**Hand-over after the visit: autonomous floor scrubber robot**

The customer cleans shops, hospitals and stations with its own fleet, and repairs the machines in its own workshop. It wants a robot that sweeps, scrubs and dries in one pass, also among people. Volume is 2,000 a year.

**Cleaning**
- Sweep at least 650 mm wide and scrub at least 350 mm.
- Scrub with at least 180 N on the floor, also when the scrubbing parts are half worn.
- Carry 22 litres of clean water and 20 litres of waste.
- Run 3.5 hours per charge on 24 V, at 410 W with everything working.

**Sites**
- Aisles are 750 mm clear. It must turn round on the spot in 1.1 m.
- At most 800 mm long, 1.1 m high and 150 kg without water.
- It cleans on slopes of 3 degrees, travels on wet ramps of 6 degrees at up to 1.2 m/s, and crosses 12 mm sills.
- There are stairs and platform edges.

**Existing docking stations**
- They meet the robot's back, 98 mm to the right of its centreline.
- Two 25 A contacts sit 430 mm above the floor, 44 mm apart. The fill and drain couplings sit at 392 mm with the same spacing.

**Safety and upkeep**
- IEC 63327 applies. One stuck stop contact must not keep it moving.
- One person must be able to push it with a flat battery.
- Cleaners change everything that wears on the floor without tools.
- A technician takes off a drive wheel without lifting out a tank.

**Our side**
We are a sheet-metal and assembly maker. Our deburring drum takes pieces up to 300 mm; longer edges are done by hand.

---

## What the floor asks of 156 kg

The robot weighs 134 kg dry and 156 kg with clean water: 1530 N. I estimate the centre of mass 65 mm ahead of the drive axle. The wheelbase to the front castor is 340 mm, so the castor carries 65/340 of the weight, about 290 N, and the tyres about 1240 N.

- 6 degree ramp: 1530 × sin 6° + 2% rolling = 191 N.
- Scrubbing up 3 degrees: 80 + 31 + about 100 N of tool drag = 210 N.
- 12 mm sill: a 75 mm castor needs 1.08 times its load, 313 N.

## Turning in 1.1 m, scrubbing in 750 mm

Coordinates: y runs to the tail from mid-length, z up from the floor.

| Choice | Alternative at the limits | Taken |
|---|---|---|
| Drive axle | At the tail (y = 240): corners sweep 1.20 m, too wide | y = 95: 942 mm |
| Scrubbing tool | One 396 mm disc: only about 310 mm lies between sweeper hood and squeegee | Two 198 mm discs side by side |
| Tool suspension | One 100 mm hinged arm: 12.5 mm of wear tilts the discs 7 degrees | Parallel links |
| Rear castor | Rigid, on the floor: it lifts the tyres at a ramp's foot | Raised, on a sprung post |

Side brushes feed an 80 mm roller, which throws litter forward into a tray. The discs scrub behind it, and a squeegee collects the water.

## Tyres that keep their load at a ramp's foot

Two hub motors steer by speed difference. The rear castor hangs 8 mm clear. At a 3 degree foot the floor rises 150 × sin 3° = 7.9 mm under it, so it just clears on new tyres. On worn ones it touches, and 68 N of preload takes 98 N off them: scrubbing then asks 210/792 = 0.27 of grip. At 6 degrees it rises 15.7 mm, and the post gives 7.7 of its 10 mm.

The castor spring has 68 N preload and 11.3 N/mm, so it pushes with 155 N there. Each newton takes 490/340 = 1.44 N off the tyres, which leaves about 1017 N. The ramp then asks 191/1017 = 0.19 of grip; I count on 0.3 from a wet floor. A stop sleeve ends the post's travel and keeps the robot from tipping back.

| Drive | Needed | Available |
|---|---|---|
| Each wheel, 6 degrees | 191 N × 0.1 m / 2 = 9.6 N·m | 10 rated, 25 peak |
| Each wheel, scrubbing up 3 degrees | 10.5 N·m | The same; short climbs only |
| Each disc, friction 0.4 | 124 N × 0.078 m × 0.4 = 3.9 N·m | 4.3 rated |
| Deck lift | 11 kg = 108 N | 500 N, self-locking |
| Roller; side brush | To be measured | 0.85; 1.5 N·m |

The wheel brackets are 6 mm S355 and fold outward over the tyre. The tyre's centre at x = 240 then lies almost under the screws at x = 238.

## Pressure that survives wear

Each tool hangs on two channel links and an aluminium tower. A screw actuator sets its height, and the actuator's upper end floats on a spring.

Over the deck the spring gives 3.5 N/mm × (26 fitted + 14 pressed) = 140 N. The deck's own 108 N makes it about 248 N. Half-worn tufts give back 12.5 mm, which leaves just over 200 N.

Deck and squeegee lift 45 mm. The sweeper stops at 25 mm, where its brush motors reach the room under the bumper's top.

The squeegee swings 15 degrees each way. Its knobs sit in slots open to the rear, so a squeegee that catches on a door frame slips out instead of bending.

Each side brush hangs on two magnets, and two pins turn it. The squeegee's small wheels come off with their end plates, which thumb screws hold. Cleaners swap such a plate whole, with new wheels on it, since the wheels themselves turn on socket screws with nuts. Socket screws in either would send the cleaners for a key.

## Water, air and wires

The clean tank stands on the base plate, left of centre. With plain sides it would be full at 21.3 litres, so a 16 mm bulge between its straps adds 0.8. The waste tank stands on a shelf over the battery. Two tunnels tie the waste tank's long sides together against the vacuum.

Dirty water rises through a 38 mm hose into a basket above the full level. The waste tank's "full" switch lies only 2 mm under that basket: 8 mm lower it would act at 19.5 litres. Clean water passes strainer, pump and valve in 8 mm tube to both discs. The parked drain hose ends below the full level, so it closes with a cock.

Electronics sit on the front bulkhead. Leads pass down to the tools, with slack for each lift's stroke.

## Stopping before an edge

From 1.4 m/s on a wet floor I estimate 0.93 m to stop, still to be tested. Two cliff sensors look 1370 mm ahead of the front castor and two look 510 mm ahead. The first metre after a start or turn is limited to 0.7 m/s. No cliff sensor looks behind, though the robot backs into its dock; the tail must get two. Their sight past the swung squeegee and their leads' way have to be worked out.

The stop button has two contacts. One drops the motor contactor; the other removes the drivers' torque supply. Either sets the brakes.

## Making 2,000 a year

| Pieces | Material | Process, and what it asks |
|---|---|---|
| Covers, bumper, handle shells | PC-ABS | Injection moulded; draft, 2.5 to 3.4 mm walls, screw wells in the shot |
| Base plate, bulkheads, shelf, brackets | S235; wheel brackets S355 | Laser-cut, bent where needed, powder-coated |
| Links, deck plate, drawbar, strips | Stainless 304 | Laser-cut, bent or rolled as needed; they work in water |
| Towers, hangers | Aluminium 6061-T6 | Sawn flat bar, drilled in a jig |
| Hubs, spring pots, castor guide | Aluminium 6061-T6 | Turned |
| Squeegee body | Aluminium A380 | Die-cast; curved 4 mm walls |
| Tanks | HDPE | Rotationally moulded, 5 mm walls |
| Basket; litter tray | PP; ABS | Injection moulded |
| Blades; splash flap | NR; EPDM | Die-cut sheet |

Deck plate, tray rail and squeegee strips exceed the 300 mm drum, so their edges are brushed. Those of the frame plates, handle core, front cover's bridges, sweeper hood and splash strip, as long, must be too.

Motors, actuators, castors, battery, brushes, sensors and pumps are bought.

## Building it, and getting back in

The base plate takes the nose, then the sweeper, the squeegee's lift, the deck, rear castor, actuators and wheels. Pump, valves, shelf, tanks and bulkheads follow, then the top deck, electronics and front. Lid, console, handle and battery come next, then the side covers. Squeegee, tray and side brushes come last.

A wheel leaves with its bracket after four M6 screws, which lie outboard of both tanks. Skirt and lower side cover come off first, then the front cover to unplug its lead and the rear cover to unhook its brake cable.

## Check against the brief

| Target | Verdict |
|---|---|
| Sweep 650, scrub 350 mm | Met: about 740 and 396 mm. A 4 mm strip lies between the discs' tufts; whether they spread over it is to be tested |
| 180 N, half worn too | Met by calculation at rest: just over 200 N. Under way the links, then 20 degrees down, take off 0.37 of the discs' drag; whether that drag stays below 65 N is to be measured |
| 22 and 20 litres | Met only at drawn size: the "full" switches act at 21.3 + 0.8 = 22.1 litres, and at 19.5 + 8 mm × 0.075 = 20.1 litres. That leaves 0.1 litre, and 1% of moulding scatter in every length takes 3% of the volume, about 0.6: the tanks must grow by the moulder's tolerance, still to be asked |
| 24 V, 410 W, 3.5 h | Met for a new battery: 24 V × 60 Ah / 410 W = 3.5 h, with no reserve for ageing. Missed at 80% of its capacity: 2.8 h. That takes a 75 Ah battery, whose room has to be worked out |
| 750 mm aisle | Met: 616 mm over the guide rollers, 680 over the soft blades; side-brush bristles bend at walls |
| Turn in 1.1 m | Met for the hard outline, 942 mm; side-brush bristles sweep 1.18 m, and whether they bend freely enough at walls is to be tested |
| 800 long, 1100 high, 150 kg | Met for the hard outline: 680 mm (747 with the squeegee fully swung), 990 mm with the lid shut, 134 kg. Side-brush bristles reach about 100 mm ahead of the nose |
| Slopes | Grip works out: 0.19 at 6 degrees, and about 0.24 scrubbing up 3 degrees, where the tools take some 350 N off the wheels. Missed for long climbs while scrubbing at 3 degrees: 10.5 N·m a wheel against 10 rated, and 11.2 at 176 kg with both tanks full. Missed too for long 6 degree climbs at that weight: 10.8. Hub motors of 13 N·m rated must replace these; their room in the 50 mm wheel, their driver and fuses have to be worked out |
| 1.2 m/s | Met for speed: 1.4 m/s at 134 rpm. Braking down a wet 6 degree ramp is to be tested |
| 12 mm sill | Missed from standstill: on the sill's edge the tyres carry 1530 × 275/292.5 = 1440 N, so the drive wheels need 1440 N × 47.5 mm = 68 N·m and peak at 50. The edge also asks 47.5/88 = 0.54 of grip, so the robot must back off and take a run-up. At 0.7 m/s it carries 156 × 0.7² / 2 = 38 J, and the lift takes 1440 N × 12 mm = 17 J; a rolling start is to be tested |
| Stairs and edges | Missed when backing, until the tail has its cliff sensors; ahead, to be tested |
| Docking station | Met: contacts and couplings at the given places |
| IEC 63327 | To be tested. Safety among people isn't shown: the bumper gives only 8 mm, so lidars and cameras must slow the robot first. Whether they may bear that duty, or a safety scanner must, has to be worked out |
| One stuck stop contact | Met by the two channels |
| Pushing when flat | Met on the level: a rear lever opens both brakes by cable. With the tools still down it takes about 130 N. Missed on ramps: on 6 degrees 160 N pulls it downhill, so the lever must move to the handle and set the brakes when let go. Its place on the hoop and its cables' way have to be worked out; the wheels' cables must still unhook behind the rear cover |
| Wear parts without tools | Missed for the sweeper's glued lip, the deck's screwed splash flap, the tyres and the castors; met for roller, blades, side brushes and the squeegee's small wheels. The discs pull off their magnets by hand; room to draw them out past wheels and castor is to be tested. Lip and splash flap must slide in from the side through the tray's window, cut further back for the flap; what holds them there without glue or screws has to be worked out. May the customer's workshop change tyres and castors? |
| Wheel off, tanks in | Met: the screws lie at x = 238, the tanks end at 222 |

One trade-off stays. With both tanks full, accelerating at 0.5 m/s² up 6 degrees can rock the robot onto its rear stop. A stiffer castor spring would cure that but unload the tyres, so the drivers hold acceleration there below 0.4 m/s². That limit rests on my estimate of the centre of mass, which has to be measured before release.

The model that follows doesn't yet have the stronger hub motors, the larger battery, the larger tanks, the tail's cliff sensors, the brake lever on the handle, or a lip and splash flap that slide in. All of them hold up its release.

design.py (build123d, millimetres) builds the pieces and their assembly, and ends with product, the parts list, where each made piece names the folder of its shop programs. Its other words: bodies: what moves as one, the first standing still; joins: how the copies of a body hold; joints: a tree, each at 0 in the pose drawn; stops: copies that meet at the end of a range; loops: pins that close a linkage; couples: gears, screws, belts and cables; rolls: how it runs on the floor; springs: their two ends; cables: drawn only; order: each copy with the way it comes from, and how far; show: about six seconds of the product at work; along: threaded on before the wire is fixed; carries: the load of its use; yearly: how many are made in a year; spec: the ratings, loads, sizes and flows of such a product; drives: what moves each axis; tools: tool points with their payload. Part 1 of 7:

FILE: design.py
"""Autonomous sweeper-scrubber, 680 x 550 x 990. The nose points to -y; +x is the robot's own left."""

import collections
import contextlib
import functools
import math

from build123d import *


# ---------------------------------------------------------------- Sizes: skin
WALL, FRONT_T = 3, 3.4  # covers; those of the front are thicker, for the melt's long way
THIN = 2.5  # small mouldings
SEAM = 0.5  # each cover stands this far back from a seam's line
DRAFT = math.tan(math.radians(1.5))
SHUT_OFF = math.tan(math.radians(3.5))  # edges at which a mould's halves shut on each other lean by this
CORNER, WELL_CORNER = 2, 0.5  # inside corners of the mouldings; the floor of a screw's well, beside its head
# The big covers' lengths scatter by 1.2, which their screw holes take up: ISO 273 coarse, drawn out to this length where they lie far apart
COVER_HOLE, COVER_SLOT, SHELL_WELL = 4.8, 5.6, 8.8
PILOT = 3.3  # mouth of the cored holes for 4.2 thread-forming screws
NOSE, TAIL = -340, 340
# Plan sections: z, front y, crease x and y, cheek's end x and y, half width, back y
SKIN_ROWS = [
    (30, -335, 215, -300, 268, -225, 274, TAIL), (130, -334, 214, -299, 267, -222, 274, TAIL), (210, -321, 190, -294, 259, -198, 272, TAIL),
    (258, -317, 176, -293, 253, -188, 269, TAIL), (335, -311, 160, -291, 243, -188, 261, TAIL), (450, -302, 163, -281, 238, -188, 255, 338),
    (600, -288, 169, -267, 235, -188, 246, 335), (735, -274, 173, -253, 233, -187, 238, 332), (820, -260, 175, -241, 229, -181, 232, 328),
    (850, -247, 175, -229, 223, -166, 228, 324), (870, -228, 174, -212, 216, -146, 222, 318), (885, -202, 168, -189, 200, -126, 204, 309),
    (896, -166, 156, -156, 176, -100, 179, 296), (904, -118, 130, -112, 146, -70, 148, 272),
]
SPINE_HALF = 156.5  # seam between the middle covers and the side covers
# The spine runs over the middle from the brow to the back: y, z, radius
SPINE_PROFILE = [(-330, 700), (-306, 792, 40), (-262, 856, 110), (-170, 895, 160), (95, 906.5, 900), (190, 906, 500), (305, 897, 42), (326, 840), (326, 700)]
BROW_SWEEP = 26  # the brow falls back by so much at the sides
SHELL_BACK = -176  # seam behind the front shell
SHELL_TOP = [(SHELL_BACK, 821), (-209, 870)]  # the seam's slant over the shoulder: y, z
SHELL_FOOT = [(SHELL_BACK, 242), (-247, 209)]
LIP_Z = 222  # lower edge of the front, over the lidar gap
HAIRLINE_Z, SPRUE_FLAT = 699, -312
SIDE_SEAM_Z, SKIRT_TOP, SKIRT_FOOT, SKIRT_FRONT = 534, 330, 44, -238
REAR_FOOT, REAR_TOP = 190, 862
BAND_Z, BAND_BACK, BAND_DEPTH, SIDE_LEAN = (450, 610), 70, 5, 0.06  # sunk band on each side
PANEL_ROWS = [(340, -292, -274), (600, -278, -257), (735, -267, -246), (900, -240, -221)]  # z, y in the middle, y at PANEL_SPAN
PANEL_SPAN, PANEL_TOP_HALF, PANEL_FOOT_HALF, PANEL_FOOT_Z = 175, 160, 143, 364
SLOT_Z, SLOT_SIZE, SLOT_FLOOR, SLOT_WINDOW = 665, (220, 24), -254, (120, 18)
LINER_TOP_Z, LINER_TOP_HALF, LINER_FOOT_HALF, LINER_LIP_Z = 318, 145, 169, 241
SCOOP_ROWS = [(0, -316, 34, 313), (95, -309, 27, 311), (172, -294, -6, 284)]  # x, y of the skin, depth, top z
BRIDGE_HOLES = (184, 122)  # x of the bosses on the shell, and on panel and liner
BRIDGES = [(285, -262), (420, -245), (722, -230)]  # z, y of the bosses' ends
FRONT_SCREWS = [(241, 258), (223, 715), (218, 812)]  # x, z; the upper two lie a little further in
SCALLOP, SCALLOP_Y = (13, 25), (-196, -222)  # round the lowest screws: its mouth; where it begins and where it has that size
HEAD_BACK, LID_SEAM_Z, LID_STEP, GRIP_FLOOR = -190, 870, (133, 880), 883
HEAD_BOSS = (136, 830)
HEAD_LAND = (-225, -212.7)  # at their seam the walls of head and lid end in lands of 1: their y in the middle and at the lid's step
LIGHT_X, LIGHT_Z, LIGHT_SIZE, LIGHT_T = 110, 842, (19, 66), 1.5  # the size is measured along the sloping brow
LIDAR_TILT, LIDAR_DOME, LIDAR_RISE = 35, (0, -262, 860), 52  # the dome's centre stands LIDAR_RISE over the lidar's foot
BEZEL_HALF, BEZEL_SCREW, CHIN_FLOOR = 128, (118, 785), -257
LAMP_AT, COLOUR_CAMERA_AT, DEPTH_CAMERA_AT = (-94, 780), (-41, 773), (49, 777)
LID_BACK, LID_PIVOT, LID_OPEN, LID_HINGE_X, LID_BOSS_Y, LID_BOSS_Z = 130, (105, 895), 80, 128, (62, 84), 890
SCREEN_Y, SCREEN_SIZE, SCREEN_T = -35, (234, 160), 8
STOP_AT = (0, 205, 881)
POWER_AT = (-62, 245)  # main switch
POD_Y, POD_Z, POD_HALF, POD_SCREW = -30, 780, 58, (8, 7)  # the screw: above the pod's middle, and out from its seat
POD_TOE = -37.5  # its slope ends here in a land of 1
POD_FIXINGS = [(-30, 0), (30, 0), (0, 0)]  # two screws and the cable, on the pod's seat
HOSE_Y, HOSE_D, HOSE_FOOT, HOSE_BEND = 160, 36, (-253.5, 470), 34.9  # drain hose; its foot in x, z
HOSE_GROOVE, HOSE_RIB, HOSE_CUFF, HOSE_CLIP, HOSE_CAP = 24, 5, (185, 218), 201, (30, 261)  # cuff, clip and cap: up the hose from its foot
FILLER_Y, FILLER_TILT, FILLER_TOP, FILLER_D, FILLER_L = -40, 35, (236, 618), 56, 110
HANDLE_Y, HANDLE_DEPTH, CORE_T, KEY_SWITCH_H, BUTTON_SQUEEZE = 291, 40, 10, 7, 1.4
HANDLE_FOOT, HANDLE_FOOT_Z = (158, 184), 872
HANDLE_SCREWS, BUTTON_AT, BUTTON_SIZE = [(154.5, 949), (13, 968)], (57, 967), (47, 17)
BUMPER_BACK, BUMPER_TRAVEL, BUMPER_SLOPE, BUMPER_EDGE, BUMPER_SCREW = -247, 8, 22, (-334, 161), (131, -287)
BUMPER_SHOULDER = [(184, 176, 252, -272), (207, 212, 223, -246)]  # it blends the top into the wall's ends: z, from x to x, front y
BUMPER_BAR_Y, BUMPER_POSTS, BUMPER_BOSS = -313, [(105, 82), (105, 144)], (76, 115)  # two rows of guides hold it upright
KNOB_AT, KNOB_SEAT = (-18, 160), 253  # yellow wing knobs: y, z; x of the stay under them
GRILLE_Y, GRILLE_Z, GRILLE_SLOT, GRILLE_FOOT, GRILLE_HOLE_Z = 120, range(353, 380, 8), (70, 4), 340, 303  # on the left flank
SKIRT_HOLES_Y, SKIRT_HOLES_Z = -218, (78, 123, 170)  # on the left skirt
MOUND_D, MOUND_UNDER, MOUND_SLOPE = 62, 5, 1.3  # round the 3D lidar: its top, how far this lies under the dome's centre, and its flank
POCKET_FLARE, POCKET_CORNER, POCKET_ROOT, BUTTON_TILT = (0.18, 0.25), 0.8, 1.2, 2  # the chin's pockets flare at their sides and sills
SKIRT_TOE = [(SKIRT_FRONT, 66), (-205, SKIRT_FOOT)]  # this edge turns in
SKIRT_RETURN_X = 254
BROW_BEVEL, CHIN_RIM = 2.5, (4, 1)  # the rim: width, height
REAR_CAMERA_AT, DOCK_AT, DOCK_SIZE = (90, 745), (-98, 410), (100, 120, 35)
VENT_AT, VENT_PITCH = (90, 640), 12
RELEASE_AT, RELEASE_SIZE, RELEASE_PIVOT, RELEASE_SWING, RELEASE_CABLE = (100, 420), (36, 90, 20), (-30, 26), 60, (4, 14)  # brake release

# ---------------------------------------------------------------- Sizes: frame
BASE_Z, BASE_T, BASE_HALF, BASE_FRONT, BASE_BACK = 254, 8, 252, -218, 328
BASE_TOP = BASE_Z + BASE_T
EDGE_BREAK = 0.3  # brushed on the long sheet parts that a hand meets
SHEET, PLATE = 3, 4  # brackets; bulkheads and top deck, which are tapped M4
FRONT_WALL_Y, REAR_WALL_Y, FLANGE_X = -178, 300, 212  # outer faces of the bulkheads and of their side flanges
BAY_FRONT, BAY_BACK = FRONT_WALL_Y + PLATE, REAR_WALL_Y - PLATE
SHELF_Z, SHELF_T, TOP_Z = 496, 4, 836
DECK_FACE = TOP_Z + PLATE
SIDE_SCREWS = [(-157, 370), (-157, 425), (-157, 505), (-157, 565), (-157, 665), (276, 370), (276, 505), (276, 565), (276, 745)]  # y, z
SKIRT_SCREW_Y = (-55, 230)
REAR_SCREWS = [(130, 300), (130, 560), (130, 800)]
CONSOLE_SCREWS = [(95, 165), (95, 250)]
SENSOR_FACE_Y, BEZEL_STANDOFF = -229, 25
FOOT_SCREW_Y, TOP_SCREW_Y, SHELF_SCREW_Z = (-197, 318), (-157, 279), 476  # front and rear bulkhead
SHELF_X, SHELF_BEAM, CORE_BOLT_X, CORE_BOLT_Z = (-206, 31), 35, 174, (790, 815)
ANGLE_W, ANGLE_REACH, ANGLE_HOLES, ANGLE_DROP = 60, 61, 14, 25  # sensor angle: from its wall to the sensor's screws, and down to its own
LOW_LIDAR_TOP, LAMP_Z = 238, 826
DOWEL_D, DOWEL_IN, DOWEL_OUT, DOWEL_HOLE = 4, 8, 4, 4.1  # the grooved length, the length that stands out, and the hole that this finds

# ---------------------------------------------------------------- Sizes: running gear
WHEEL_D, WHEEL_W, AXLE_Y, BRACKET_X, BRACKET_T, STATOR_PCD = 200, 50, 95, 205, 6, 44
CASTOR_D, CASTOR_W, CASTOR_H, CASTOR_TRAIL, CASTOR_HEAD, CASTOR_Y, CASTOR_CLEAR = 75, 25, 100, 22, 44, (-267, 223), 8
CASTOR_SWEEP = CASTOR_D / 2 + CASTOR_TRAIL + 5  # the radius that is kept free round its stud
NOSE_T, NOSE_FRONT, NOSE_FOOT, NOSE_HALF = 5, -299, 68, 120
CASTOR_BRACKET_HALF, CASTOR_BRACKET_TOP = 62, 156
NOSE_TOP = CASTOR_H + NOSE_T
NOSE_STAY_X, NOSE_STAY_W, NOSE_STAY_Z, NOSE_STAY_FOOT = 80, 24, 192, 35  # a stay rises at 45 degrees from that z
# The rear castor hangs clear of the floor, also at the foot of the working slope. At steeper ramps and sills it gives way on a lightly preloaded post in ball bushes,
# so that the tyres keep their load. Its stop sleeve keeps the robot from tipping back. The drivers ramp at 0.5 m/s2, and below 0.4 up a ramp with both tanks full.
POST_D, POST_FOOT, POST_TRAVEL, POST_THREAD, SEAT_T = 16, CASTOR_H + CASTOR_CLEAR, 10, 21, 3
BARREL_D, BARREL_Z, BARREL_PCD = (25, 28, 34, 55), (161, 294), 45  # the post's guide: waist, bush seats, outside, flange
BARREL_FLANGE, BALL_BUSH_L, BALL_BUSH_SUNK = 6, 37, 0.5  # the seats take LM16UU bushes
POST_L, POST_BARE = BARREL_Z[1] - POST_FOOT, BARREL_Z[0] - SEAT_T - POST_FOOT
BUMPER_BAR_T, BUMPER_GUIDE, BUMPER_POST_D = 4, 12, 16
BUMPER_POST_L = BASE_FRONT - BUMPER_BAR_Y - BUMPER_GUIDE
BUMPER_SENSOR_AT = (125, -287)  # between the rows of guides; it trips after 2 of the bumper's travel. Lidars and cameras slow the robot before it comes so near
# From 1.4 m/s on a wet floor (grip 0.3, 0.2 s of delay) the robot stops in 930. The far cliff sensors look through the ends of the sensor slot at the floor
# 1370 ahead of the front castor. The near ones look out over the bumper, 510 ahead; they guard starts and turns, and the first metre after them is driven at 0.7 m/s.
CLIFF_X, CLIFF_W, CLIFF_REACH, CLIFF_TAB, CLIFF_TILT = 75, 30, 31, 36, 26
FAR_CLIFF_AT, CLIFF_WINDOW = (100, 682.5), 18

# ---------------------------------------------------------------- Sizes: the three lifts
LINK_L, LINK_DROP, LINK_T, LINK_GAP, PIVOTS_Z = 100, 22.5, 4, 1.3, (176, 218)  # the drop: of the links' ends with the tool on the floor
LONG_LINK_L = 130  # the squeegee's links reach round the rear castor's guide
BAR_W, BAR_D, BAR_R, HANGER_D, HANGER_L, HANGER_HOLE, TOWER_TOP, TOWER_HOLE = 60, 30, 2, 20, 90, 12, 207, 20
CLEVIS_BASE, CLEVIS_PIN, CLEVIS_GAP, CLEVIS_EAR, FORK_D = 14, 25, 12.4, 7.6, 24
# The actuator from pin to pin with the tool on the floor, and its way from there to its two end switches; the way down takes up wear and hollows
ACTUATOR_L, LIFT_UP, LIFT_DOWN = 195, 45, 15
SWEEPER_UP = 25  # its upper end switch and its float end here, with the side brushes' motors under the bumper's top
FLOAT_L, FLOAT_TRAVEL, FLOAT_GUIDE, BUSH_FLANGE = 100, 40, 120, 1  # the spring as fitted; the shoulder that guides it
FLOAT_FOOT = TOWER_TOP + 2 * CLEVIS_PIN + ACTUATOR_L  # the fork's face that the spring stands on
POT_D, POT_PCD, POT_Z = (12, 23, 28, 45), 37, FLOAT_FOOT + FLOAT_TRAVEL  # bush seat, bore, outside, flange
POT_FLANGE, POT_DEPTH, POT_L = SHELF_Z - POT_Z, FLOAT_L - FLOAT_TRAVEL, FLOAT_GUIDE - FLOAT_TRAVEL - BUSH_FLANGE
# raised: how high the tool hangs as drawn; press: the stroke that goes on once it is on the floor; up, floats: how far its actuator and its float let it rise
Lift = collections.namedtuple("Lift", "hanger_y way link raised press up floats")
# Deck and squeegee rise 26 and sink 14 on their floats: the foot of a 6 degree ramp asks 21 of the squeegee, the crest of the 3 degree working slope 12
LIFTS = {"sweeper": Lift(-40, -1, LINK_L, 12, 0, SWEEPER_UP, SWEEPER_UP), "deck": Lift(-2, 1, LINK_L, 12, 14, LIFT_UP, FLOAT_TRAVEL),
         "squeegee": Lift(141, 1, LONG_LINK_L, 0, 14, LIFT_UP, FLOAT_TRAVEL)}
TOWER_Y = {name: lift.hanger_y + lift.way * math.sqrt(lift.link**2 - LINK_DROP**2) for name, lift in LIFTS.items()}

# ---------------------------------------------------------------- Sizes: side brushes, with the sweeper on the floor
# They ride on the sweeper. The floor then bends their tips by 11 outboard and by 6 straight ahead, and they run clear of it on the way back.
BRUSH_AT, BRUSH_LEAN, BRUSH_LEANS_TO, BRUSH_MOTOR_DROP = (208, -274), 4.3, 35, 25  # it leans outward and so many degrees forward
ARM_Z, ARM_T, ARM_X, ARM_TOP, ARM_SCREW_Z, ARM_SET = 70, 4, (136, 188), 108, 91, 6  # an arm is set down in its slots as the tufts wear
CUP_D, CUP_BOSS_R, CUP_PILOT, BRUSH_MOTOR_PCD = 64, 26.5, 13, 28
HUB_D, HUB_Z, HUB_PIN_R, HUB_MAGNET_R, HUB_SET_Z = 40, (-19, -5.5), 11, 13, -12  # heights from the gear motor's face
TUFTS, TUFT_D, TUFT_ROOT, TUFT_TIP, TUFT_START = 12, 2.5, (17, -24), (164, -43), 15

# The roller lies 6 behind the side brushes' tips. It carries litter up the hood's rear wall and throws it forward, over itself, into the tray.
ROLLER_Y, ROLLER_D, ROLLER_CORE, ROLLER_HALF, ROLLER_SHAFT, ROLLER_PIN_X = -70, 80, 36, 199, 14, 186
ROLLER_ROWS, ROLLER_TUFTS, ROLLER_PITCH = 5, 64, 6
HOOD_Y, HOOD_FOOT, HOOD_TOP, HOOD_FACET, HOOD_END = (-202, -25), (52, 20), 112, 27, -193  # front and rear wall; the facet turns the litter forward
TAB_AT, TAB_W, TAB_FOOT = (-84, 94), 52, 84  # the idle cheek hangs on this tab of the hood: y and z of its knob
RAIL_Y, RAIL_Z, CHEEK_FOOT = -113, (46, 66), 16  # the tray's rail stands clear over the side brushes' tufts
JIG_PIN, JIG_PIN_D = (110, 59), 5  # two pins through rail and hood set the rail's height while it is welded
CHEEK_X, CHEEK_T, HOUSING_D, HOUSING_PCD, BEARING_SEAT, LIP_BORE = 200, 8, (30, 50), 40, 23.99, 13
BEARING_W, SEAL_W, HOUSING_IN, GUARD_RECESS = 6, 7, 7.5, (31.5, 8)  # a housing reaches so far past its cheek, into a recess in the core that keeps threads off the shaft
BELT_PITCH, BELT_TEETH, BELT_W, BELT_X, BELT_LEAN, PULLEY_TEETH = 3, 108, 9, 222, -24, (48, 16)
BELT_CENTRES, SHAFT_END, ROLLER_MOTOR_PCD = 112.96, 236, 46
BELT_SET, MOTOR_WASHER = 1, 0.8  # the motor's holes are so much larger, to set the belt
GUARD_R, GUARD_Z, GUARD_T, GUARD_POSTS = 28.5, (2.5, 31.5), 2, (42, 72)  # from the cheek's face, and along the belt
TRAY_PLAY, TRAY_HEADROOM = 2, 3  # to each side of its channel, and over it
TRAY_X, TRAY_Y, TRAY_SILL = (-250, 197.3), (HOOD_Y[0] + SHEET + TRAY_PLAY, RAIL_Y - SHEET - TRAY_PLAY), 80
TRAY_Z = (RAIL_Z[0] + SHEET, HOOD_TOP - SHEET - TRAY_HEADROOM)
ROLLER_MOTOR_AT = (ROLLER_Y + BELT_CENTRES * math.sin(math.radians(BELT_LEAN)), ROLLER_D / 2 + BELT_CENTRES * math.cos(math.radians(BELT_LEAN)))

# ---------------------------------------------------------------- Sizes: scrub deck, with the discs on the floor
DISC_D, DISC_X, DISC_TOP, DISC_PIN_R, DISC_MOTOR_PCD, DISC_SHAFT = 198, 100, 45, 30, 70, 15
DECK_TOP, DECK_T, DECK_HALF, DECK_Y, SPLASH_Z, SPLASH_X = 74, 4, 196, (-8, 185), 55, (-170, -60, 60, 170)
DISC_HUB_D, DISC_HUB_H, NOZZLE_AT = (40, 80), (8, 21), (70, 45)
CONE_D, CONE_L, CONE_SEAT, CONE_BORE = (25.6, 15), 14, 3, 11.5  # it finds the brush's bore of 26 before the drive pins touch

# ---------------------------------------------------------------- Sizes: squeegee
# Faces of the body: y in the middle, radius, and which way the blade lies
FRONT_FACE, REAR_FACE = (294, 1700, -1), (331, 951, 1)  # the flatter front keeps its blade off the tyres when it is lifted and swung to a stop
FRONT_BLADE, REAR_BLADE, BLADE_T, BLADE_TOP = (340, 3), (333, 0), 3, 49.5
NOTCH_X, NOTCH_SIZE = range(-300, 301, 60), (5, 6)  # they let the water in under the front blade
BODY_HALF, BODY_Z, BODY_WALL, STUB_Y, STUB_D, STUB_TOP = 284, (14, 50), 4, 312.5, 32, 96  # it ends inside the guide rollers at every swing
# Clamp strips: half length, and x of the thumb screws. Drag presses the front blade's ends on the body; the rear blade is clamped from end to end.
STRIPS, STRIP_T, STRIP_Z = {FRONT_FACE: (265, range(-250, 251, 100)), REAR_FACE: (BODY_HALF - 2, range(-270, 271, 108))}, 2, (22, 42)
DRAWBAR_Z, DRAWBAR_T, SWING, STAR_KNOB_AT, SPRING_POST_AT, SPRING_ANCHOR = 106, 5, 15, (90, 309), (60, 324), (40, -8, 10)
DRAWBAR_BACK, SLIP_WASHER_T, DRAWBAR_POST = 338, 2, 40  # the drawbar lies over the castor's wheel, and the body hangs from it on two standoffs
KNOB_BOSS_Z = DRAWBAR_Z - DRAWBAR_POST
GUIDE_AT, GUIDE_D, GUIDE_H, GUIDE_HUB, GUIDE_SPACER = (277, 305), 62, 23, 36, 12
END_PLATE_T, END_PLATE_X, END_SCREWS, SUPPORT_Y, SUPPORT_D = 4, 228, [(200, 294), (244, 285)], 325, 30
SUPPORT_Z = SUPPORT_D / 2 + 3  # the wheels land when the rear blade has flared

# ---------------------------------------------------------------- Sizes: water, air and electrics
NUT_FLANGE = 2.5  # of a rivet nut, with its seal
# The tanks stand between foam pads, which take up the moulding's scatter and its growth with warm water, and are strapped down
PAD_SIZE, PAD_GAP, PADS_AT = (120, 60, 10), 7, [(120, 380), (-112, 615)]
TANK_WALL, TANK_R, TANK_Y = 5, 12, (BAY_FRONT + PAD_GAP, BAY_BACK - PAD_GAP)
STRAP_W, STRAP_T, STRAPS_Y = 25, 1.5, {"clean": (-90, 205), "waste": (-5, 125)}
CLEAN_X, CLEAN_HUMP, WASTE_X, WASTE_TOP, TANK_BEADS_Y = (33, 206), (138, 625), (-206, -18), 828, {"clean": (-15, 137), "waste": (-78, 60, 205)}
BULGE_X, BULGE_Y, BULGE_Z, BULGE_SLOPE = 222, (-64, 179), (282, 488), 0.25  # on the clean tank's outer side; it leaves room for a driver on the wheel's screws
TUNNEL_Z, TUNNEL_SIZE, TUNNEL_R = 660, (52, 36), 10  # two tunnels tie the waste tank's sides together against the vacuum; its straps pass through them
HATCH_AT, HATCH_SIZE, HATCH_R, HATCH_T, HATCH_KNOB, BASKET_DEPTH, BASKET_RIM = (-95, -30), (136, 218), 50, 3, 95, 52, 2.4
HATCH_RIB, HATCH_RIBS_X, HATCH_RIBS_Y, HATCH_BOSS, HATCH_CORNER = (1.4, 18), 24, (-70, -24, 24, 70), 12, 1  # a rib's top and height
# The gasket is soft closed-cell EPDM. Squeezed by 3 it takes up the seat's scatter, and pushes back with 180 N, which bows the hatch by 0.5.
GASKET_OUT, GASKET_T, GASKET_SQUEEZED = (5.5, 15.5), 10, 7
MOUTH = [(-50, -70, 36), (50, -70, 20), (50, 70, 20), (-50, 70, 36)]  # an arm passes; the basket fits one way round only
INLET_Z, AIR_PORT, RINSE_AT, DRAIN_AT, DUMP_AT, ELBOW_REACH, DRAIN_DROP = 796, (-125, 796), (170, 800), (-160, HOSE_Y), (-76, 205), 42, 67
OUTLET_AT, FILL_AT, BREATHER_AT, RINSE_REACH = (175, 288), (170, 440), (40, 602), 10
LEVEL_AT = {"clean": [(-55, 292), (-55, 588)], "waste": [(100, 774)]}  # empty and full; full, which lies 2 under the basket's floor
VACUUM_AT, VACUUM_PCD, BUFFER_L, EXHAUST, EXHAUST_AT = (120, -25, 745), 96, 20, (45, -76, 28), (75, 669)
BATTERY_X, BATTERY_Y, BATTERY_H, BATTERY_TABS = (-205, -40), (-138, 122), 215, [(-31, -85), (-31, 45)]
POWER_SOCKET, CHARGE_SOCKET, SOCKET_SIZE = (-20, 398), (88, 385), (36, 24, 25)  # on the battery's outer face
SOCKET_OUT, POWER_SOCKET_H, POLE_PITCH, BATTERY_PLUG_L, BATTERY_TONGUE = 13, 47, 19, 50, (25, 37, 14)  # its two-pole plug has 54 of room to come off in
BOARD_AT, BOARD_SIZE, BOARD_HOLES, STANDOFF_L = (0, 435), (200, 110), [(-94, 49), (3, 49), (94, 49), (-94, -49), (-9, -49), (94, -49)], 12
PLUGS = {"SWD": (84, 4),
         **{name: (x, 45) for name, x in (("CONTACTOR", -80), ("SUPPLY", -63), ("DRIVES", -45), ("BUMPER", -28), ("CLIFF", -12), ("STOP", 16), ("KEYS", 32), ("LEVEL", 48), ("BRAKE", 62))},
         **{name: (84, y) for name, y in (("LAMPS", 38), ("VACUUM", 22), ("CAN", -30))},
         **{name: (-56 + 12 * k, -45) for k, name in enumerate(("PUMP", "WATER", "FILL", "RINSE"))}, "EMPTY": (4, -45),
         **{name: (22 + 22 * k, -45) for k, name in enumerate(("SWEEPER", "DECK", "SQUEEGEE"))}}
PLUG_H, BOARD_COVER, BOARD_COVER_T = 14, (106, -55, 62, 62), 2  # the cover: half width, foot and top from the board's middle, depth
# Cased units on the front bulkhead: x, z; width, height, depth
CASES = {"Traction driver": ((-118, 322), (116, 76, 30)), "Brush driver": ((95, 322), (116, 76, 30)), "Computer": ((0, 565), (170, 96, 44)),
         "Converter": ((158, 525), (56, 76, 25)), "Radio": ((160, 610), (50, 70, 20)), "Fuse box": ((-148, 537), (76, 110, 42)), "Contactor": ((-155, 680), (44, 40, 42))}
# Their sockets: face; along it and out from the bulkhead, or x and z on the front; diameter of the lead
SOCKETS = {
    "Traction driver": {"plus": ("front", -50, 24, 7), "minus": ("front", -30, 24, 7), "bus in": ("front", 42, 28, 5), "bus out": ("front", 42, 14, 5),
                        "right wheel": ("front", -42, -14, 8), "left wheel": ("front", 42, -2, 8)},
    "Brush driver": {"plus": ("right", 30, 15, 7), "minus": ("right", 13, 15, 7), "bus in": ("front", -47, 14, 5), "roller": ("front", 33, -14, 6),
                     "right disc": ("front", -33, -14, 6), "left disc": ("front", 47, -14, 6), "right brush": ("front", -47, -28, 4), "left brush": ("front", 47, -28, 4)},
    "Computer": {"supply": ("left", -17, 12, 5), "radio": ("left", 30, 12, 4), "bus": ("front", 76, -35, 3), "low lidar": ("front", 60, -35, 4),
                 "slot camera": ("top", 50, 28, 4), "chin camera": ("top", 48, 8, 4), "rear camera": ("top", 64, 22, 4), "screen": ("top", 76, 26, 5), "left camera": ("top", 64, 36, 4),
                 "top lidar": ("top", -42, 8, 5), "colour camera": ("top", -54, 8, 4), "right camera": ("top", -64, 36, 4)},
    "Converter": {"in": ("right", -17, 12, 5), "out": ("right", 23, 12, 5)},
    "Radio": {"port": ("right", -15, 12, 4)},
    "Fuse box": {"battery plus": ("bottom", -14, 23, 9), "battery minus": ("bottom", 8, 23, 9), "to contactor": ("front", -18, 35, 9), "from contactor": ("front", 4, 35, 9),
                 "traction plus": ("front", -20, -37, 7), "traction minus": ("front", 0, -37, 7), "brush plus": ("bottom", 28, 11, 7), "brush minus": ("bottom", 28, 31, 7),
                 "board": ("front", 24, -44, 5), "converter": ("left", -29, 12, 5), "vacuum": ("left", -29, 30, 7)},
    "Contactor": {"in": ("front", -11, 0, 9), "out": ("front", 11, 0, 9), "coil": ("bottom", 14, 12, 5)},
}
# The power leads' plugs: section of the lead by its diameter; a plug's length beyond the collar, and an angled one's height there. Each comes off in the collar's 6.
POWER_LEADS, COLLAR_H, POWER_PLUG_L, ANGLED_PLUG_H = {9: 25, 7: 10}, 6, 30, 16
LATCH_W, LATCH_T, LATCH_GAP, LATCH_Z = 4, 1.2, 1.5, (1, 4, 18, 21)  # a plug's latch: its gap from the collar; its tip, its catch, and its root from and to
# The sockets that take them, and the way that an angled plug's lead leaves
POWER_PLUGS = {"Fuse box": {"battery plus": None, "battery minus": None, "brush plus": None, "brush minus": None, "to contactor": 1, "from contactor": 1, "traction plus": -1, "traction minus": -1},
               "Contactor": {"in": -1, "out": -1}, "Traction driver": {"plus": 1, "minus": 1}, "Brush driver": {"plus": None, "minus": None}}
PUMP_AT, STRAINER_AT, VALVES_AT = (-165, 195), (-90, 274), [(-112, 152), (-62, 152), (-62, 208)]  # the valves: to the discs, fill, rinse
CONTACT_Z, COUPLING_Z, DOCK_PITCH, COUPLINGS = 430, 392, 44, {"Fill coupling": (16, 6), "Dump coupling": (25, 16)}  # thread, barb
GROMMETS = {"Large grommet": (40, PLATE), "Small grommet": (18, PLATE), "Base grommet": (36, BASE_T)}  # hole, sheet; a USB plug passes the small one
WIRE_HOLES = [("Large grommet", (-26, 304)), ("Large grommet", (138, 705)), ("Small grommet", (212, 760)), ("Small grommet", (-212, 760))]  # in the front bulkhead
REAR_HOLES = [("Large grommet", EXHAUST_AT), ("Small grommet", (118, 640))]
DECK_HOLES = [("Large grommet", (60, 95)), ("Small grommet", (-62, 256))]
BASE_HOLE, SHELF_HOLE = (0, 32), (WASTE_X[1] + RINSE_REACH, RINSE_AT[0])

# ---------------------------------------------------------------- Helpers
LOW = (Align.CENTER, Align.CENTER, Align.MIN)
HIGH = (Align.CENTER, Align.CENTER, Align.MAX)
BOTH = (1, -1)
UP, DOWN, TO_NOSE, TO_TAIL = Vector(0, 0, 1), Vector(0, 0, -1), Vector(0, -1, 0), Vector(0, 1, 0)
CUT, KEEP = Mode.SUBTRACT, Mode.INTERSECT


def front_plane(y):
    """Sketch in x, z; the normal points to the nose."""
    return Plane.XZ.offset(-y)


def side_plane(x):
    """Sketch in y, z; the normal points to +x."""
    return Plane.YZ.offset(x)


def level(z):
    return Plane.XY.offset(z)


def paired(points):
    """Points and their mirror images across x = 0."""
    return [(s * p[0], *p[1:]) for p in points for s in BOTH]


def outline(corners, grow=0.0):
    """A sketch through corners (u, v) or (u, v, radius), with its sides moved outward by grow."""
    points = [Vector(*c[:2]) for c in corners]
    turn = math.copysign(1, sum(a.cross(b).Z for a, b in zip(points, points[1:] + points[:1])))
    runs = []
    for k, corner in enumerate(corners):
        come, go = (points[k] - points[k - 1]).normalized(), (points[(k + 1) % len(points)] - points[k]).normalized()
        outward = (come + go).cross(Vector(0, 0, turn)) / (1 + come.dot(go))
        at, angle = points[k] + outward * grow, math.radians(come.get_angle(go))
        radius = corner[2] + grow * math.copysign(1, come.cross(go).Z * turn) if len(corner) > 2 and corner[2] else 0
        if radius <= 0:
            runs.append([at])
            continue
        reach = radius * math.tan(angle / 2)
        runs.append([at - come * reach, at + (go - come).normalized() * (radius / math.cos(angle / 2) - radius), at + go * reach])
    edges = []
    for run, after in zip(runs, runs[1:] + runs[:1]):
        edges += [Edge.make_three_point_arc(*run)] if len(run) > 1 else []
        edges += [Edge.make_line(run[-1], after[0])] if (after[0] - run[-1]).length > 1e-6 else []
    face = Face(Wire(edges))
    return face if face.normal_at().Z > 0 else -face


def symmetric(half):
    """Corners of the +u half, followed by their mirror images."""
    return [*half, *((-c[0], *c[1:]) for c in half[::-1] if c[0])]


def rounded(u0, u1, v0, v1, radius=0):
    return [(u0, v0, radius), (u1, v0, radius), (u1, v1, radius), (u0, v1, radius)]


def centred(u, v, size, radius):
    return rounded(u - size[0] / 2, u + size[0] / 2, v - size[1] / 2, v + size[1] / 2, radius)


def prism(plane, corners, depth, grow=0.0):
    return Solid.extrude(plane * outline(corners, grow), plane.z_dir * depth)


def tapered(plane, corners, depth, slope, grow=0.0):
    """From the outline on the plane, widening by slope over depth (either way along the normal)."""
    far = plane.offset(depth) * outline(corners, grow + slope * abs(depth))
    return Solid.make_loft([(plane * outline(corners, grow)).outer_wire(), far.outer_wire()], ruled=True)


def rod(at, way, d, length, slope=0.0):
    """A cylinder or a cone that starts at a point."""
    plane = Plane(at, z_dir=way)
    return Solid.make_cone(d / 2, d / 2 + slope * length, length, plane) if slope else Solid.make_cylinder(d / 2, length, plane)


def peg(at, way, d, length, slope):
    """A drafted round plug, lofted so that it cuts cleanly into lofted faces."""
    plane = Plane(at, z_dir=way)
    rings = [Wire([Edge.make_circle(d / 2 + slope * t, plane.offset(t), a, a + 120) for a in (10, 130, 250)]) for t in (0, length / 2, length)]
    return Solid.make_loft(rings)


def block(x0, x1, y0, y1, z0, z1):
    return Solid.make_box(abs(x1 - x0), y1 - y0, z1 - z0, Plane((min(x0, x1), y0, z0)))


def well(seat, way, inset, d=10, length=90):
    """Room for a screw's head in a cover whose floor, WALL thick, lies on the seat; way points outward."""
    return peg(Vector(seat) + Vector(way) * max(0, WALL - inset), way, d + 2 * inset, length, DRAFT)


def sharp_edges(part, way, least=40):
    """The edges at which two faces turn by so many degrees or more: way is 1 for ridges and -1 for notches."""
    sides = collections.defaultdict(list)
    for face in part.faces():
        for edge in face.edges():
            sides[edge].append((edge, face.normal_at(edge @ 0.5)))
    pairs = (pair for pair in sides.values() if len(pair) == 2)
    return ShapeList(edge for (edge, a), (_, b) in pairs if a.get_angle(b) > least and way * a.cross(b).dot(edge % 0.5) > 0)


def inside_corners(part):
    return sharp_edges(part, -1)


def cut_edges(part):
    """A sheet part's outline, without its holes."""
    holes = [edge for face in part.faces() for wire in face.inner_wires() for edge in wire.edges()]
    return sharp_edges(part, 1).filter_by(lambda edge: edge not in holes)


def lying_at(edges, axis, *places):
    """Those of the edges that lie wholly at one of the places along the axis."""
    return ShapeList(edge for edge in edges if any(all(abs((edge @ t).dot(axis.direction) - at) < 0.01 for t in (0, 0.5, 1)) for at in places))


def folded(path, t, radius=None):
    """Corners of a sheet's section that lies to the left of the path, with one inside radius at all bends."""
    points, inside, near, far = [Vector(p) for p in path], radius or t, [], []
    ways = [(b - a).normalized() for a, b in zip(points, points[1:])]
    for point, come, go in zip(points, [ways[0], *ways], [*ways, ways[-1]]):
        turn, across = come.cross(go).Z, point + UP.cross(come + go) * (t / (1 + come.dot(go)))
        radii = (0, 0) if abs(turn) < 1e-9 else (inside + t, inside) if turn > 0 else (inside, inside + t)
        near.append((point.X, point.Y, radii[0]))
        far.append((across.X, across.Y, radii[1]))
    return near + far[::-1]


def mirrored(corners, side):
    return [(side * c[0], *c[1:]) for c in corners]


def round_about(radius, count, z=0.0, start=0.0):
    return [(radius * math.cos(a), radius * math.sin(a), z) for a in (math.radians(start + 360 * k / count) for k in range(count))]


def section(profile):
    """Half a section through a round piece, from corners (radius, z)."""
    return Plane.XZ * outline(profile)


def facing(at, way, x_dir=None):
    """The place at a point whose z is the given way."""
    return Plane(Vector(at), x_dir=x_dir, z_dir=Vector(way)).location


# All screws but the actuators' pins are stainless. Those in pivots, hubs, pulleys and motors, and all under the base plate but the thumb screws, get medium threadlocker.
# A set of screws: kind, size, the points that their heads bear on, and the way that the heads face.
Screws = collections.namedtuple("Screws", "kind d length seats way")
PITCH = {3: 0.5, 4: 0.7, 5: 0.8, 6: 1, 8: 1.25, 10: 1.5}
CLEAR = {2.9: 3.4, 3: 3.4, 4: 4.5, 4.2: 4.5, 5: 5.5, 6: 6.6, 8: 9, 10: 11}
LEFT, RIGHT = Vector(1, 0, 0), Vector(-1, 0, 0)


def shifted(screws, at):
    return screws._replace(seats=[(at * Pos(seat)).position for seat in screws.seats], way=(Rot(at.orientation) * Pos(screws.way)).position)


def clearance(*sets):
    return [rod(Vector(seat) + s.way, -s.way, CLEAR[s.d], s.length + 1) for s in sets for seat in s.seats]


def cover_hole(at, way, along):
    """A short slot for a cover's screw, through the floor of its well; way points outward."""
    with BuildSketch() as slot:
        SlotOverall(COVER_SLOT, COVER_HOLE)
    return Solid.extrude(Plane(Vector(at) - way, x_dir=along, z_dir=way) * slot.face(), way * 6)


def countersinks(screws):
    return [rod(seat, -screws.way, 13.5, 3.75, -1) for seat in screws.seats]


def tapped(*sets):
    """Threads right through a sheet."""
    return [rod(seat, -s.way, s.d, s.length + 3) for s in sets for seat in s.seats]


def blind(at, way, d, depth):
    """A thread of that depth, with the tap drill's hole three pitches deeper."""
    return rod(at, way, d, depth).fuse(rod(at, way, d - PITCH[d], depth + 3 * PITCH[d]))


def dowels(seats, way):
    """Where they stand out of the piece that they are pressed into, and which way."""
    return Screws("Dowel", DOWEL_D, DOWEL_IN, seats, way)


def dowel_seats(*sets):
    return [rod(seat, -s.way, DOWEL_D, DOWEL_IN + 1) for s in sets for seat in s.seats]


def dowel_holes(*sets):
    return [rod(seat, s.way, DOWEL_HOLE, BASE_T) for s in sets for seat in s.seats]


def threads(screws, grip, spare=2):
    """The tapped holes of a bought unit, for its entry in the product; grip is what the screws pass through first."""
    ends = [(Vector(seat) - screws.way * grip, Vector(seat) - screws.way * (screws.length + spare)) for seat in screws.seats]
    return [{"male": False, "d": screws.d, "pitch": PITCH[screws.d], "from": list(a), "to": list(b)} for a, b in ends]


def stud(d, start, end, pitch=None, male=True):
    return [{"male": male, "d": d, "pitch": pitch or PITCH[d], "from": [0, 0, start], "to": [0, 0, end]}]


# Frame
NOSE_SCREWS = Screws("Button", 6, 12, paired([(25, -184, BASE_Z - NOSE_T), (75, -184, BASE_Z - NOSE_T)]), DOWN)
BRACKET_SCREWS = Screws("Countersunk", 6, 16, [(238, AXLE_Y + y, BASE_TOP) for y in (-72, -24, 24, 72)], UP)  # a wheel comes off with its bracket
STATOR_SCREWS = Screws("Countersunk", 6, 16, round_about(STATOR_PCD / 2, 4, -BRACKET_T, 45), DOWN)
STAY_SCREWS = Screws("Button", 5, 10, [(230, KNOB_AT[0] + y, BASE_Z - SHEET) for y in (-9, 9)], DOWN)
NOSE_STAY_SCREWS = [Screws("Button", 6, 10, paired([(NOSE_STAY_X, BASE_FRONT, NOSE_STAY_Z - 24)]), TO_NOSE),
                    Screws("Button", 6, 12, paired([(NOSE_STAY_X, BASE_FRONT + NOSE_T + BASE_Z - NOSE_STAY_Z + 24, BASE_Z - NOSE_T)]), DOWN)]
CASTOR_BRACKET_SCREWS = Screws("Button", 6, 10, paired([(x, BASE_FRONT - NOSE_T, z) for x, z in ((48, 124), (20, 124), (48, 146))]), TO_NOSE)
BARREL_SCREWS = Screws("Button", 5, 12, round_about(BARREL_PCD / 2, 3, BARREL_FLANGE, 30), UP)
FOOT_DOWELS = dowels(paired([(85, FOOT_SCREW_Y[0], BASE_TOP), (140, FOOT_SCREW_Y[1], BASE_TOP)]), UP)
FRONT_FOOT_SCREWS = Screws("Button", 6, 10, paired([(x, FOOT_SCREW_Y[0], BASE_TOP + PLATE) for x in (50, 120)]), UP)
REAR_FOOT_SCREWS = Screws("Button", 6, 12, paired([(x, FOOT_SCREW_Y[1], BASE_TOP + PLATE) for x in (60, 170)]), UP)
FRONT_SHELF_SCREWS = Screws("Button", 4, 10, [(x, FRONT_WALL_Y, SHELF_SCREW_Z) for x in (-185, -70, 0)], TO_NOSE)
REAR_SHELF_SCREWS = Screws("Button", 4, 10, [(x, REAR_WALL_Y, SHELF_SCREW_Z) for x in (-185, -160, -50)], TO_TAIL)
TOP_SCREWS = Screws("Button", 4, 8, paired([(175, TOP_SCREW_Y[0], DECK_FACE), (60, TOP_SCREW_Y[1], DECK_FACE)]), UP)
HEAD_SCREWS = Screws("Button", 4, 12, paired([(x, TOP_SCREW_Y[0], DECK_FACE + SHEET) for x in (60, 115)]), UP)
SEAT_SCREWS = Screws("Button", 4, 12, paired([(20, TOP_SCREW_Y[0], DECK_FACE + SHEET)]), UP)
CORE_SCREWS = Screws("Button", 6, 12, paired([(CORE_BOLT_X, REAR_WALL_Y, z) for z in CORE_BOLT_Z]), TO_TAIL)
# Covers
SHELL_SCREWS = Screws("Button", 4, 10, [(x, FRONT_WALL_Y - WALL, z) for x, z in paired(FRONT_SCREWS)], TO_NOSE)
BRIDGE_SCREWS = Screws("Tapping", 4.2, 13, paired([(x, 0, 0) for x in BRIDGE_HOLES]), UP)
SIDE_COVER_SCREWS = Screws("Button", 4, 8, [(FLANGE_X + WALL, y, z) for y, z in SIDE_SCREWS], LEFT)
SKIRT_SCREWS = Screws("Button", 4, 10, [(BASE_HALF + WALL, y, BASE_Z + BASE_T / 2) for y in SKIRT_SCREW_Y], LEFT)
REAR_COVER_SCREWS = Screws("Button", 4, 8, [(x, REAR_WALL_Y + WALL, z) for x, z in paired(REAR_SCREWS)], TO_TAIL)
CONSOLE_FIXING = Screws("Button", 4, 8, [(x, y, DECK_FACE + WALL) for x, y in paired(CONSOLE_SCREWS)], UP)
HINGE_SCREWS = Screws("Button", 4, 8, paired([(LID_HINGE_X, y, DECK_FACE + 4) for y in (140, 152)]), UP)
LID_SCREWS = Screws("Tapping", 4.2, 13, paired([(LID_HINGE_X, y, LID_BOSS_Z - 4) for y in LID_BOSS_Y]), DOWN)
BROW_SCREWS = Screws("Tapping", 4.2, 13, [(x, SENSOR_FACE_Y + SHEET, z) for x, z in paired([HEAD_BOSS])], TO_TAIL)
BEZEL_SCREWS = Screws("Button", 3, 8, [(x, SENSOR_FACE_Y - BEZEL_STANDOFF - WALL, z) for x, z in paired([BEZEL_SCREW])], TO_NOSE)
HOOP_SCREWS = Screws("Tapping", 2.9, 19, [(x, HANDLE_Y - CORE_T / 2 - WALL, z) for x, z in paired(HANDLE_SCREWS)], TO_NOSE)
BUMPER_BOSS_SCREWS = Screws("Tapping", 4.2, 13, [(x, BUMPER_BAR_Y + BUMPER_BAR_T, z) for x, z in paired([BUMPER_BOSS])], TO_TAIL)
BUMPER_POST_SCREWS = Screws("Button", 6, 16, [(x, BASE_FRONT + NOSE_T, z) for x, z in paired(BUMPER_POSTS)], TO_TAIL)
# Lifts and tools, each in its own frame
HANGER_SCREWS = Screws("Cap", 8, 25, paired([(HANGER_HOLE, 0, BASE_TOP)]), UP)
HANGER_DOWELS = dowels(paired([(2 * HANGER_HOLE, 0, BASE_Z)]), UP)
TOWER_DOWELS = dowels([(s * TOWER_HOLE / 2, s * 8, 0) for s in BOTH], DOWN)
POT_SCREWS = Screws("Button", 4, 8, round_about(POT_PCD / 2, 2), DOWN)
CLEVIS_SCREWS = Screws("Button", 6, 25, [(s * TOWER_HOLE, s * 8, CLEVIS_BASE) for s in BOTH], UP)
CUP_SCREWS = Screws("Tapping", 4.2, 16, round_about(CUP_BOSS_R, 3, ARM_T, 60), UP)
ARM_SCREWS = Screws("Button", 4, 8, [(x, HOOD_Y[0] - ARM_T - MOTOR_WASHER, ARM_SCREW_Z) for x in (146, 162, 178)], TO_NOSE)

BRUSH_MOTOR_SCREWS = Screws("Button", 3, 8, round_about(BRUSH_MOTOR_PCD / 2, 4, -WALL, 45), DOWN)
SIDE_BRUSH_DOWELS = dowels(round_about(HUB_PIN_R, 2, HUB_Z[0], 90), DOWN)  # they turn the brush, and magnets hold it
HUB_MAGNETS = round_about(HUB_MAGNET_R, 2, HUB_Z[0])
HOOD_SCREWS = Screws("Button", 4, 10, [(CHEEK_X + CHEEK_T / 2, y, HOOD_TOP) for y in (-182, -68)], UP)
CHEEK_DOWELS = dowels([(-CHEEK_X, TAB_AT[0] + s * 18, TAB_AT[1]) for s in BOTH], LEFT)
HOUSING_SCREWS = Screws("Button", 4, 10, round_about(HOUSING_PCD / 2, 3, 4, 180), UP)
ROLLER_MOTOR_SCREWS = Screws("Button", 4, 16, round_about(ROLLER_MOTOR_PCD / 2, 4, CHEEK_T + MOTOR_WASHER, 45), UP)
GUARD_SCREWS = Screws("Button", 4, 8, [(x, 0, GUARD_T) for x in GUARD_POSTS], UP)
TOWER_SCREWS = Screws("Button", 6, 16, paired([(TOWER_HOLE, 0, 0)]), DOWN)
DISC_MOTOR_SCREWS = Screws("Button", 6, 16, round_about(DISC_MOTOR_PCD / 2, 4, -DECK_T, 45), DOWN)
SPLASH_SCREWS = Screws("Button", 4, 10, [(x, DECK_Y[0] - BLADE_T - STRIP_T, SPLASH_Z) for x in SPLASH_X], TO_NOSE)
END_PLATE_SCREWS = Screws("Thumb", 4, 10, [(x, y, BODY_Z[1] + END_PLATE_T) for x, y in END_SCREWS], UP)
# Sensors and units, each in the frame of what it holds
ANGLE_SCREWS = Screws("Button", 4, 8, paired([(20, -SHEET, -ANGLE_DROP)]), TO_NOSE)
CLIFF_BRACKET_SCREWS = Screws("Button", 4, 8, paired([(8, -SHEET, -ANGLE_DROP - 2)]), TO_NOSE)
LOW_LIDAR_SCREWS = Screws("Button", 3, 8, paired([(ANGLE_HOLES, 0, SHEET)]), UP)
TOP_LIDAR_SCREWS = Screws("Button", 3, 8, paired([(18, y, -SHEET) for y in (-24, 24)]), DOWN)
CAMERA_BACK_SCREWS = Screws("Button", 3, 8, paired([(22.5, 0, -SHEET)]), DOWN)
REAR_CAMERA_SCREWS = shifted(CAMERA_BACK_SCREWS, Pos(0, 0, SHEET - PLATE))
CAMERA_FOOT_SCREWS = Screws("Button", 3, 8, paired([(ANGLE_HOLES, -12.5 - SHEET, 11)]), TO_NOSE)
SMALL_SENSOR_SCREWS = Screws("Button", 3, 8, paired([(5.5, 0, -SHEET)]), DOWN)
SIDE_CAMERA_SCREWS = Screws("Button", 3, 8, [(u, v, -WALL) for u, v in POD_FIXINGS[:2]], DOWN)
POD_END_SCREWS = [Screws("Button", 3, 8, [(s * POD_HALF, *POD_SCREW)], Vector(s, 0, 0)) for s in BOTH]
FLOOR_SENSOR_SCREWS = Screws("Button", 3, 16, paired([(9, 4, 12)]), UP)
BOARD_SCREWS = Screws("Button", 3, 8, [(x, y, 1.6) for x, y in BOARD_HOLES], UP)
BATTERY_SCREWS = Screws("Button", 6, 10, [(BATTERY_X[0] - 11, y, BASE_TOP + 4) for y in (-55, 45)], UP)
DOCK_SCREWS = Screws("Button", 6, 16, paired([(38, s * 46, -PLATE) for s in BOTH]), DOWN)
VACUUM_HANGER_SCREWS = Screws("Button", 4, 8, [(VACUUM_AT[0] + x, VACUUM_AT[1] - 24, DECK_FACE) for x in (-40, 0, 40)], UP)
BUFFER_STUDS = Screws("Stud", 6, 18, round_about(VACUUM_PCD / 2, 3, 0, 90), DOWN)  # in the vacuum motor


def ear_screws(width):
    """For a unit with an ear 3 thick on each side."""
    return Screws("Button", 4, 8, paired([(width / 2 + 7, 0, 3)]), UP)


def other_side(screws, side):
    """A set of the left side, as it lies on either side."""
    return screws._replace(seats=mirrored(screws.seats, side), way=Vector(side * screws.way.X, screws.way.Y, screws.way.Z))


# ---------------------------------------------------------------- Places
def on_front(x, z, y=FRONT_WALL_Y):
    return facing((x, y, z), TO_NOSE, LEFT)


def on_rear(x, z):
    return facing((x, REAR_WALL_Y, z), TO_TAIL, RIGHT)


def on_axle(side, x, y, z):
    """z points outward along x, and the local x downward."""
    return facing((side * x, y, z), (side, 0, 0), DOWN)


def wheel_place(side):
    return on_axle(side, BRACKET_X + BRACKET_T, AXLE_Y, WHEEL_D / 2)


def housing_place(side):
    return on_axle(side, CHEEK_X + CHEEK_T, ROLLER_Y, ROLLER_D / 2)


def cup_place(side):
    """Under its arm; the local x is the way that the brush leans."""
    return Location((side * BRUSH_AT[0], BRUSH_AT[1], ARM_Z), (0, 0, -BRUSH_LEANS_TO if side > 0 else 180 + BRUSH_LEANS_TO))


def lift_place(lift):
    """On the floor under a hanger; the local y points along the links."""
    return Location((0, lift.hanger_y, 0), (0, 0, 0 if lift.way > 0 else 180))


def disc_place(side):
    return Pos(side * DISC_X, AXLE_Y, DECK_TOP)


BRUSH_SEAT = Location((0, 0, -BRUSH_MOTOR_DROP), (0, BRUSH_LEAN, 0))
ROLLER_MOTOR_PLACE = on_axle(1, CHEEK_X, *ROLLER_MOTOR_AT)
GUARD_PLACE = facing(housing_place(1).position, LEFT, (0, math.sin(math.radians(BELT_LEAN)), math.cos(math.radians(BELT_LEAN))))
LOW_ANGLE, HIGH_ANGLE = Pos(0, BASE_FRONT, LOW_LIDAR_TOP + SHEET), Pos(0, FRONT_WALL_Y, SLOT_Z - 12.5)
VACUUM_PLACE = facing(Vector(VACUUM_AT) + TO_TAIL * BUFFER_L, TO_TAIL, RIGHT)
CHIN_CAMERA_PLACE = on_front(*DEPTH_CAMERA_AT, SENSOR_FACE_Y)
SMALL_SENSOR_PLACES = [on_front(*at, SENSOR_FACE_Y) for at in (COLOUR_CAMERA_AT, LAMP_AT, *paired([(LIGHT_X, LAMP_Z)]))]
BUMPER_SENSOR_PLACES = [Pos(x, y, NOSE_TOP) for x, y in paired([BUMPER_SENSOR_AT])]
CLIFF_PLACES = [LOW_ANGLE * Pos(s * CLIFF_X, 0, 0) for s in BOTH]
FAR_CLIFF_PLACES = [Pos(x, FRONT_WALL_Y, z) for x, z in paired([FAR_CLIFF_AT])]
CLIFF_SEAT = Location((0, -CLIFF_REACH, 0), (CLIFF_TILT, 0, 0)) * Pos(0, 14 - CLIFF_TAB, 0)
BARREL_PLACE = Pos(0, CASTOR_Y[1], BASE_TOP)
POT_PLACES = {name: Pos(0, y, POT_Z) for name, y in TOWER_Y.items()}
RELEASE_PLACE = on_rear(*RELEASE_AT)
# With the width between their ears. The strainer hangs under the base plate, where a hand reaches it from behind and it drips on the floor.
WET_UNITS = [("Water pump", Pos(*PUMP_AT, BASE_TOP), 52), ("Strainer", facing((*STRAINER_AT, BASE_Z), DOWN, LEFT), 32),
             *(("Water valve", Location((*at, BASE_TOP), (0, 0, 90)), 24) for at in VALVES_AT)]
STRAINER_BARBS = [(STRAINER_AT[0] + s * 10, STRAINER_AT[1]) for s in BOTH]


# ---------------------------------------------------------------- Skin
# Each form is a solid whose faces lie inset under the outside; a cover is its form at 0 less its form at WALL, or at FRONT_T for those of the front.
def smooth_rows(rows, count):
    """Rows at even steps, on curves that pass through the given ones and never overshoot them."""
    steps = [math.hypot(b[0] - a[0], max(abs(v - u) for u, v in zip(a[1:], b[1:]))) for a, b in zip(rows, rows[1:])]
    rates = [[(v - u) / h for u, v in zip(a, b)] for a, b, h in zip(rows, rows[1:], steps)]
    slopes = [rates[0], *([2 * p * q / (p + q) if p * q > 0 else 0 for p, q in zip(a, b)] for a, b in zip(rates, rates[1:])), rates[-1]]
    out = []
    for i in range(count):
        s, k = i * sum(steps) / (count - 1), 0
        while k < len(steps) - 1 and s > steps[k]:
            s, k = s - steps[k], k + 1
        t, h = s / steps[k], steps[k]
        out.append([(1 + 2 * t) * (1 - t) ** 2 * a + t * (1 - t) ** 2 * h * p + t * t * (3 - 2 * t) * b + t * t * (t - 1) * h * q
                    for a, b, p, q in zip(rows[k], rows[k + 1], slopes[k], slopes[k + 1])])
    return out


def plan_poles(row):
    """Control polygon of half a plan section, from the middle of the front to the middle of the back."""
    _, front, crease_x, crease_y, cheek_x, cheek_y, half, back = row
    return [Vector(p) for p in (
        (0, 2 * front - crease_y), (crease_x, crease_y), (0.35 * crease_x + 0.65 * cheek_x, 0.52 * crease_y + 0.48 * cheek_y), (cheek_x, cheek_y),
        (half - 0.2, cheek_y + 30), (half, cheek_y + 85), (half, back - 75), (half - 0.2, back - 30), (half - 16, back - 10), (half - 70, back - 6), (0, back + 6))]


def moved_in(poles, depths):
    """The control polygon with each leg moved inward by its depth; the ends stay on the middle plane."""
    normals = [Vector(0, 0, 1).cross(b - a).normalized() for a, b in zip(poles, poles[1:])]
    out = [poles[0] + Vector(0, depths[0] / normals[0].Y)]
    for pole, m, n, d, e in zip(poles[1:], normals, normals[1:], depths, depths[1:]):
        out.append(pole + (m + n) * ((d + e) / 2 / (1 + m.dot(n))))
    return [*out, poles[-1] + Vector(0, depths[-1] / normals[-1].Y)]


@functools.cache
def skin(inset):
    rows, wires = smooth_rows(SKIN_ROWS, 30), []
    for k, row in enumerate(rows):
        below, above = rows[max(k - 1, 0)], rows[min(k + 1, len(rows) - 1)]
        poles, low, high = plan_poles(row), plan_poles(below), plan_poles(above)
        leans = [Vector(0, 0, 1).cross(poles[i + 1] - poles[i]).normalized().dot(high[i] + high[i + 1] - low[i] - low[i + 1]) / 2 / (above[0] - below[0])
                 for i in range(len(poles) - 1)]
        drop = math.sin(math.atan(leans[5])) if k else 2
        p = [v + Vector(0, 0, row[0] - inset * drop) for v in moved_in(poles, [inset * (math.hypot(1, s) - s * drop) for s in leans])]
        m = [Vector(-v.X, v.Y, v.Z) for v in p]
        runs = [(m[1], p[0], p[1]), p[1:4], p[3:6], p[5:7], p[6:10], (p[9], p[10], m[9]), m[9:5:-1], m[6:4:-1], m[5:2:-1], m[3:0:-1]]
        wires.append(Wire([Edge.make_bezier(*run) if len(run) > 2 else Edge.make_line(*run) for run in runs]))
    return Solid.make_loft(wires)


def bowed(plane, half, middle, edge, far):
    """A section that is bowed on one side, from edge to middle to edge, and closed square at far."""
    a, b = Vector(-half, edge), Vector(half, edge)
    return plane * Wire([Edge.make_bezier(a, (0, 2 * middle - edge), b), *Wire.make_polygon([b, (half, far), (-half, far), a], close=False).edges()])


def panel_field(inset):
    """All that lies behind the black panel's face."""
    return Solid.make_loft([bowed(level(z), PANEL_SPAN, middle + inset, edge + inset, -100) for z, middle, edge in PANEL_ROWS])


def bevel(inset):
    """The sunk field of the black panel, with the wide bevel under it."""
    wires = []
    for y, foot, out in ((-322, 316, 5), (-180, 514, 0.5)):
        top, half, z = PANEL_TOP_HALF + 3 + out + inset, PANEL_FOOT_HALF - 1.5 + (foot - 316) / 28 + out + inset, foot - 1.7 * inset
        p = [(0, z + 4), (half - 40, z - 5), (half, z - 8), (half + 1.5, z + 40), (top, 920)]
        m = [(-u, v) for u, v in p]
        runs = [(m[1], p[0], p[1]), p[1:4], p[3:5], (p[4], m[4]), m[4:2:-1], m[3:0:-1]]
        wires.append(front_plane(y) * Wire([Edge.make_bezier(*run) if len(run) > 2 else Edge.make_line(*run) for run in runs]))
    return Solid.make_loft(wires, ruled=True).cut(panel_field(inset))
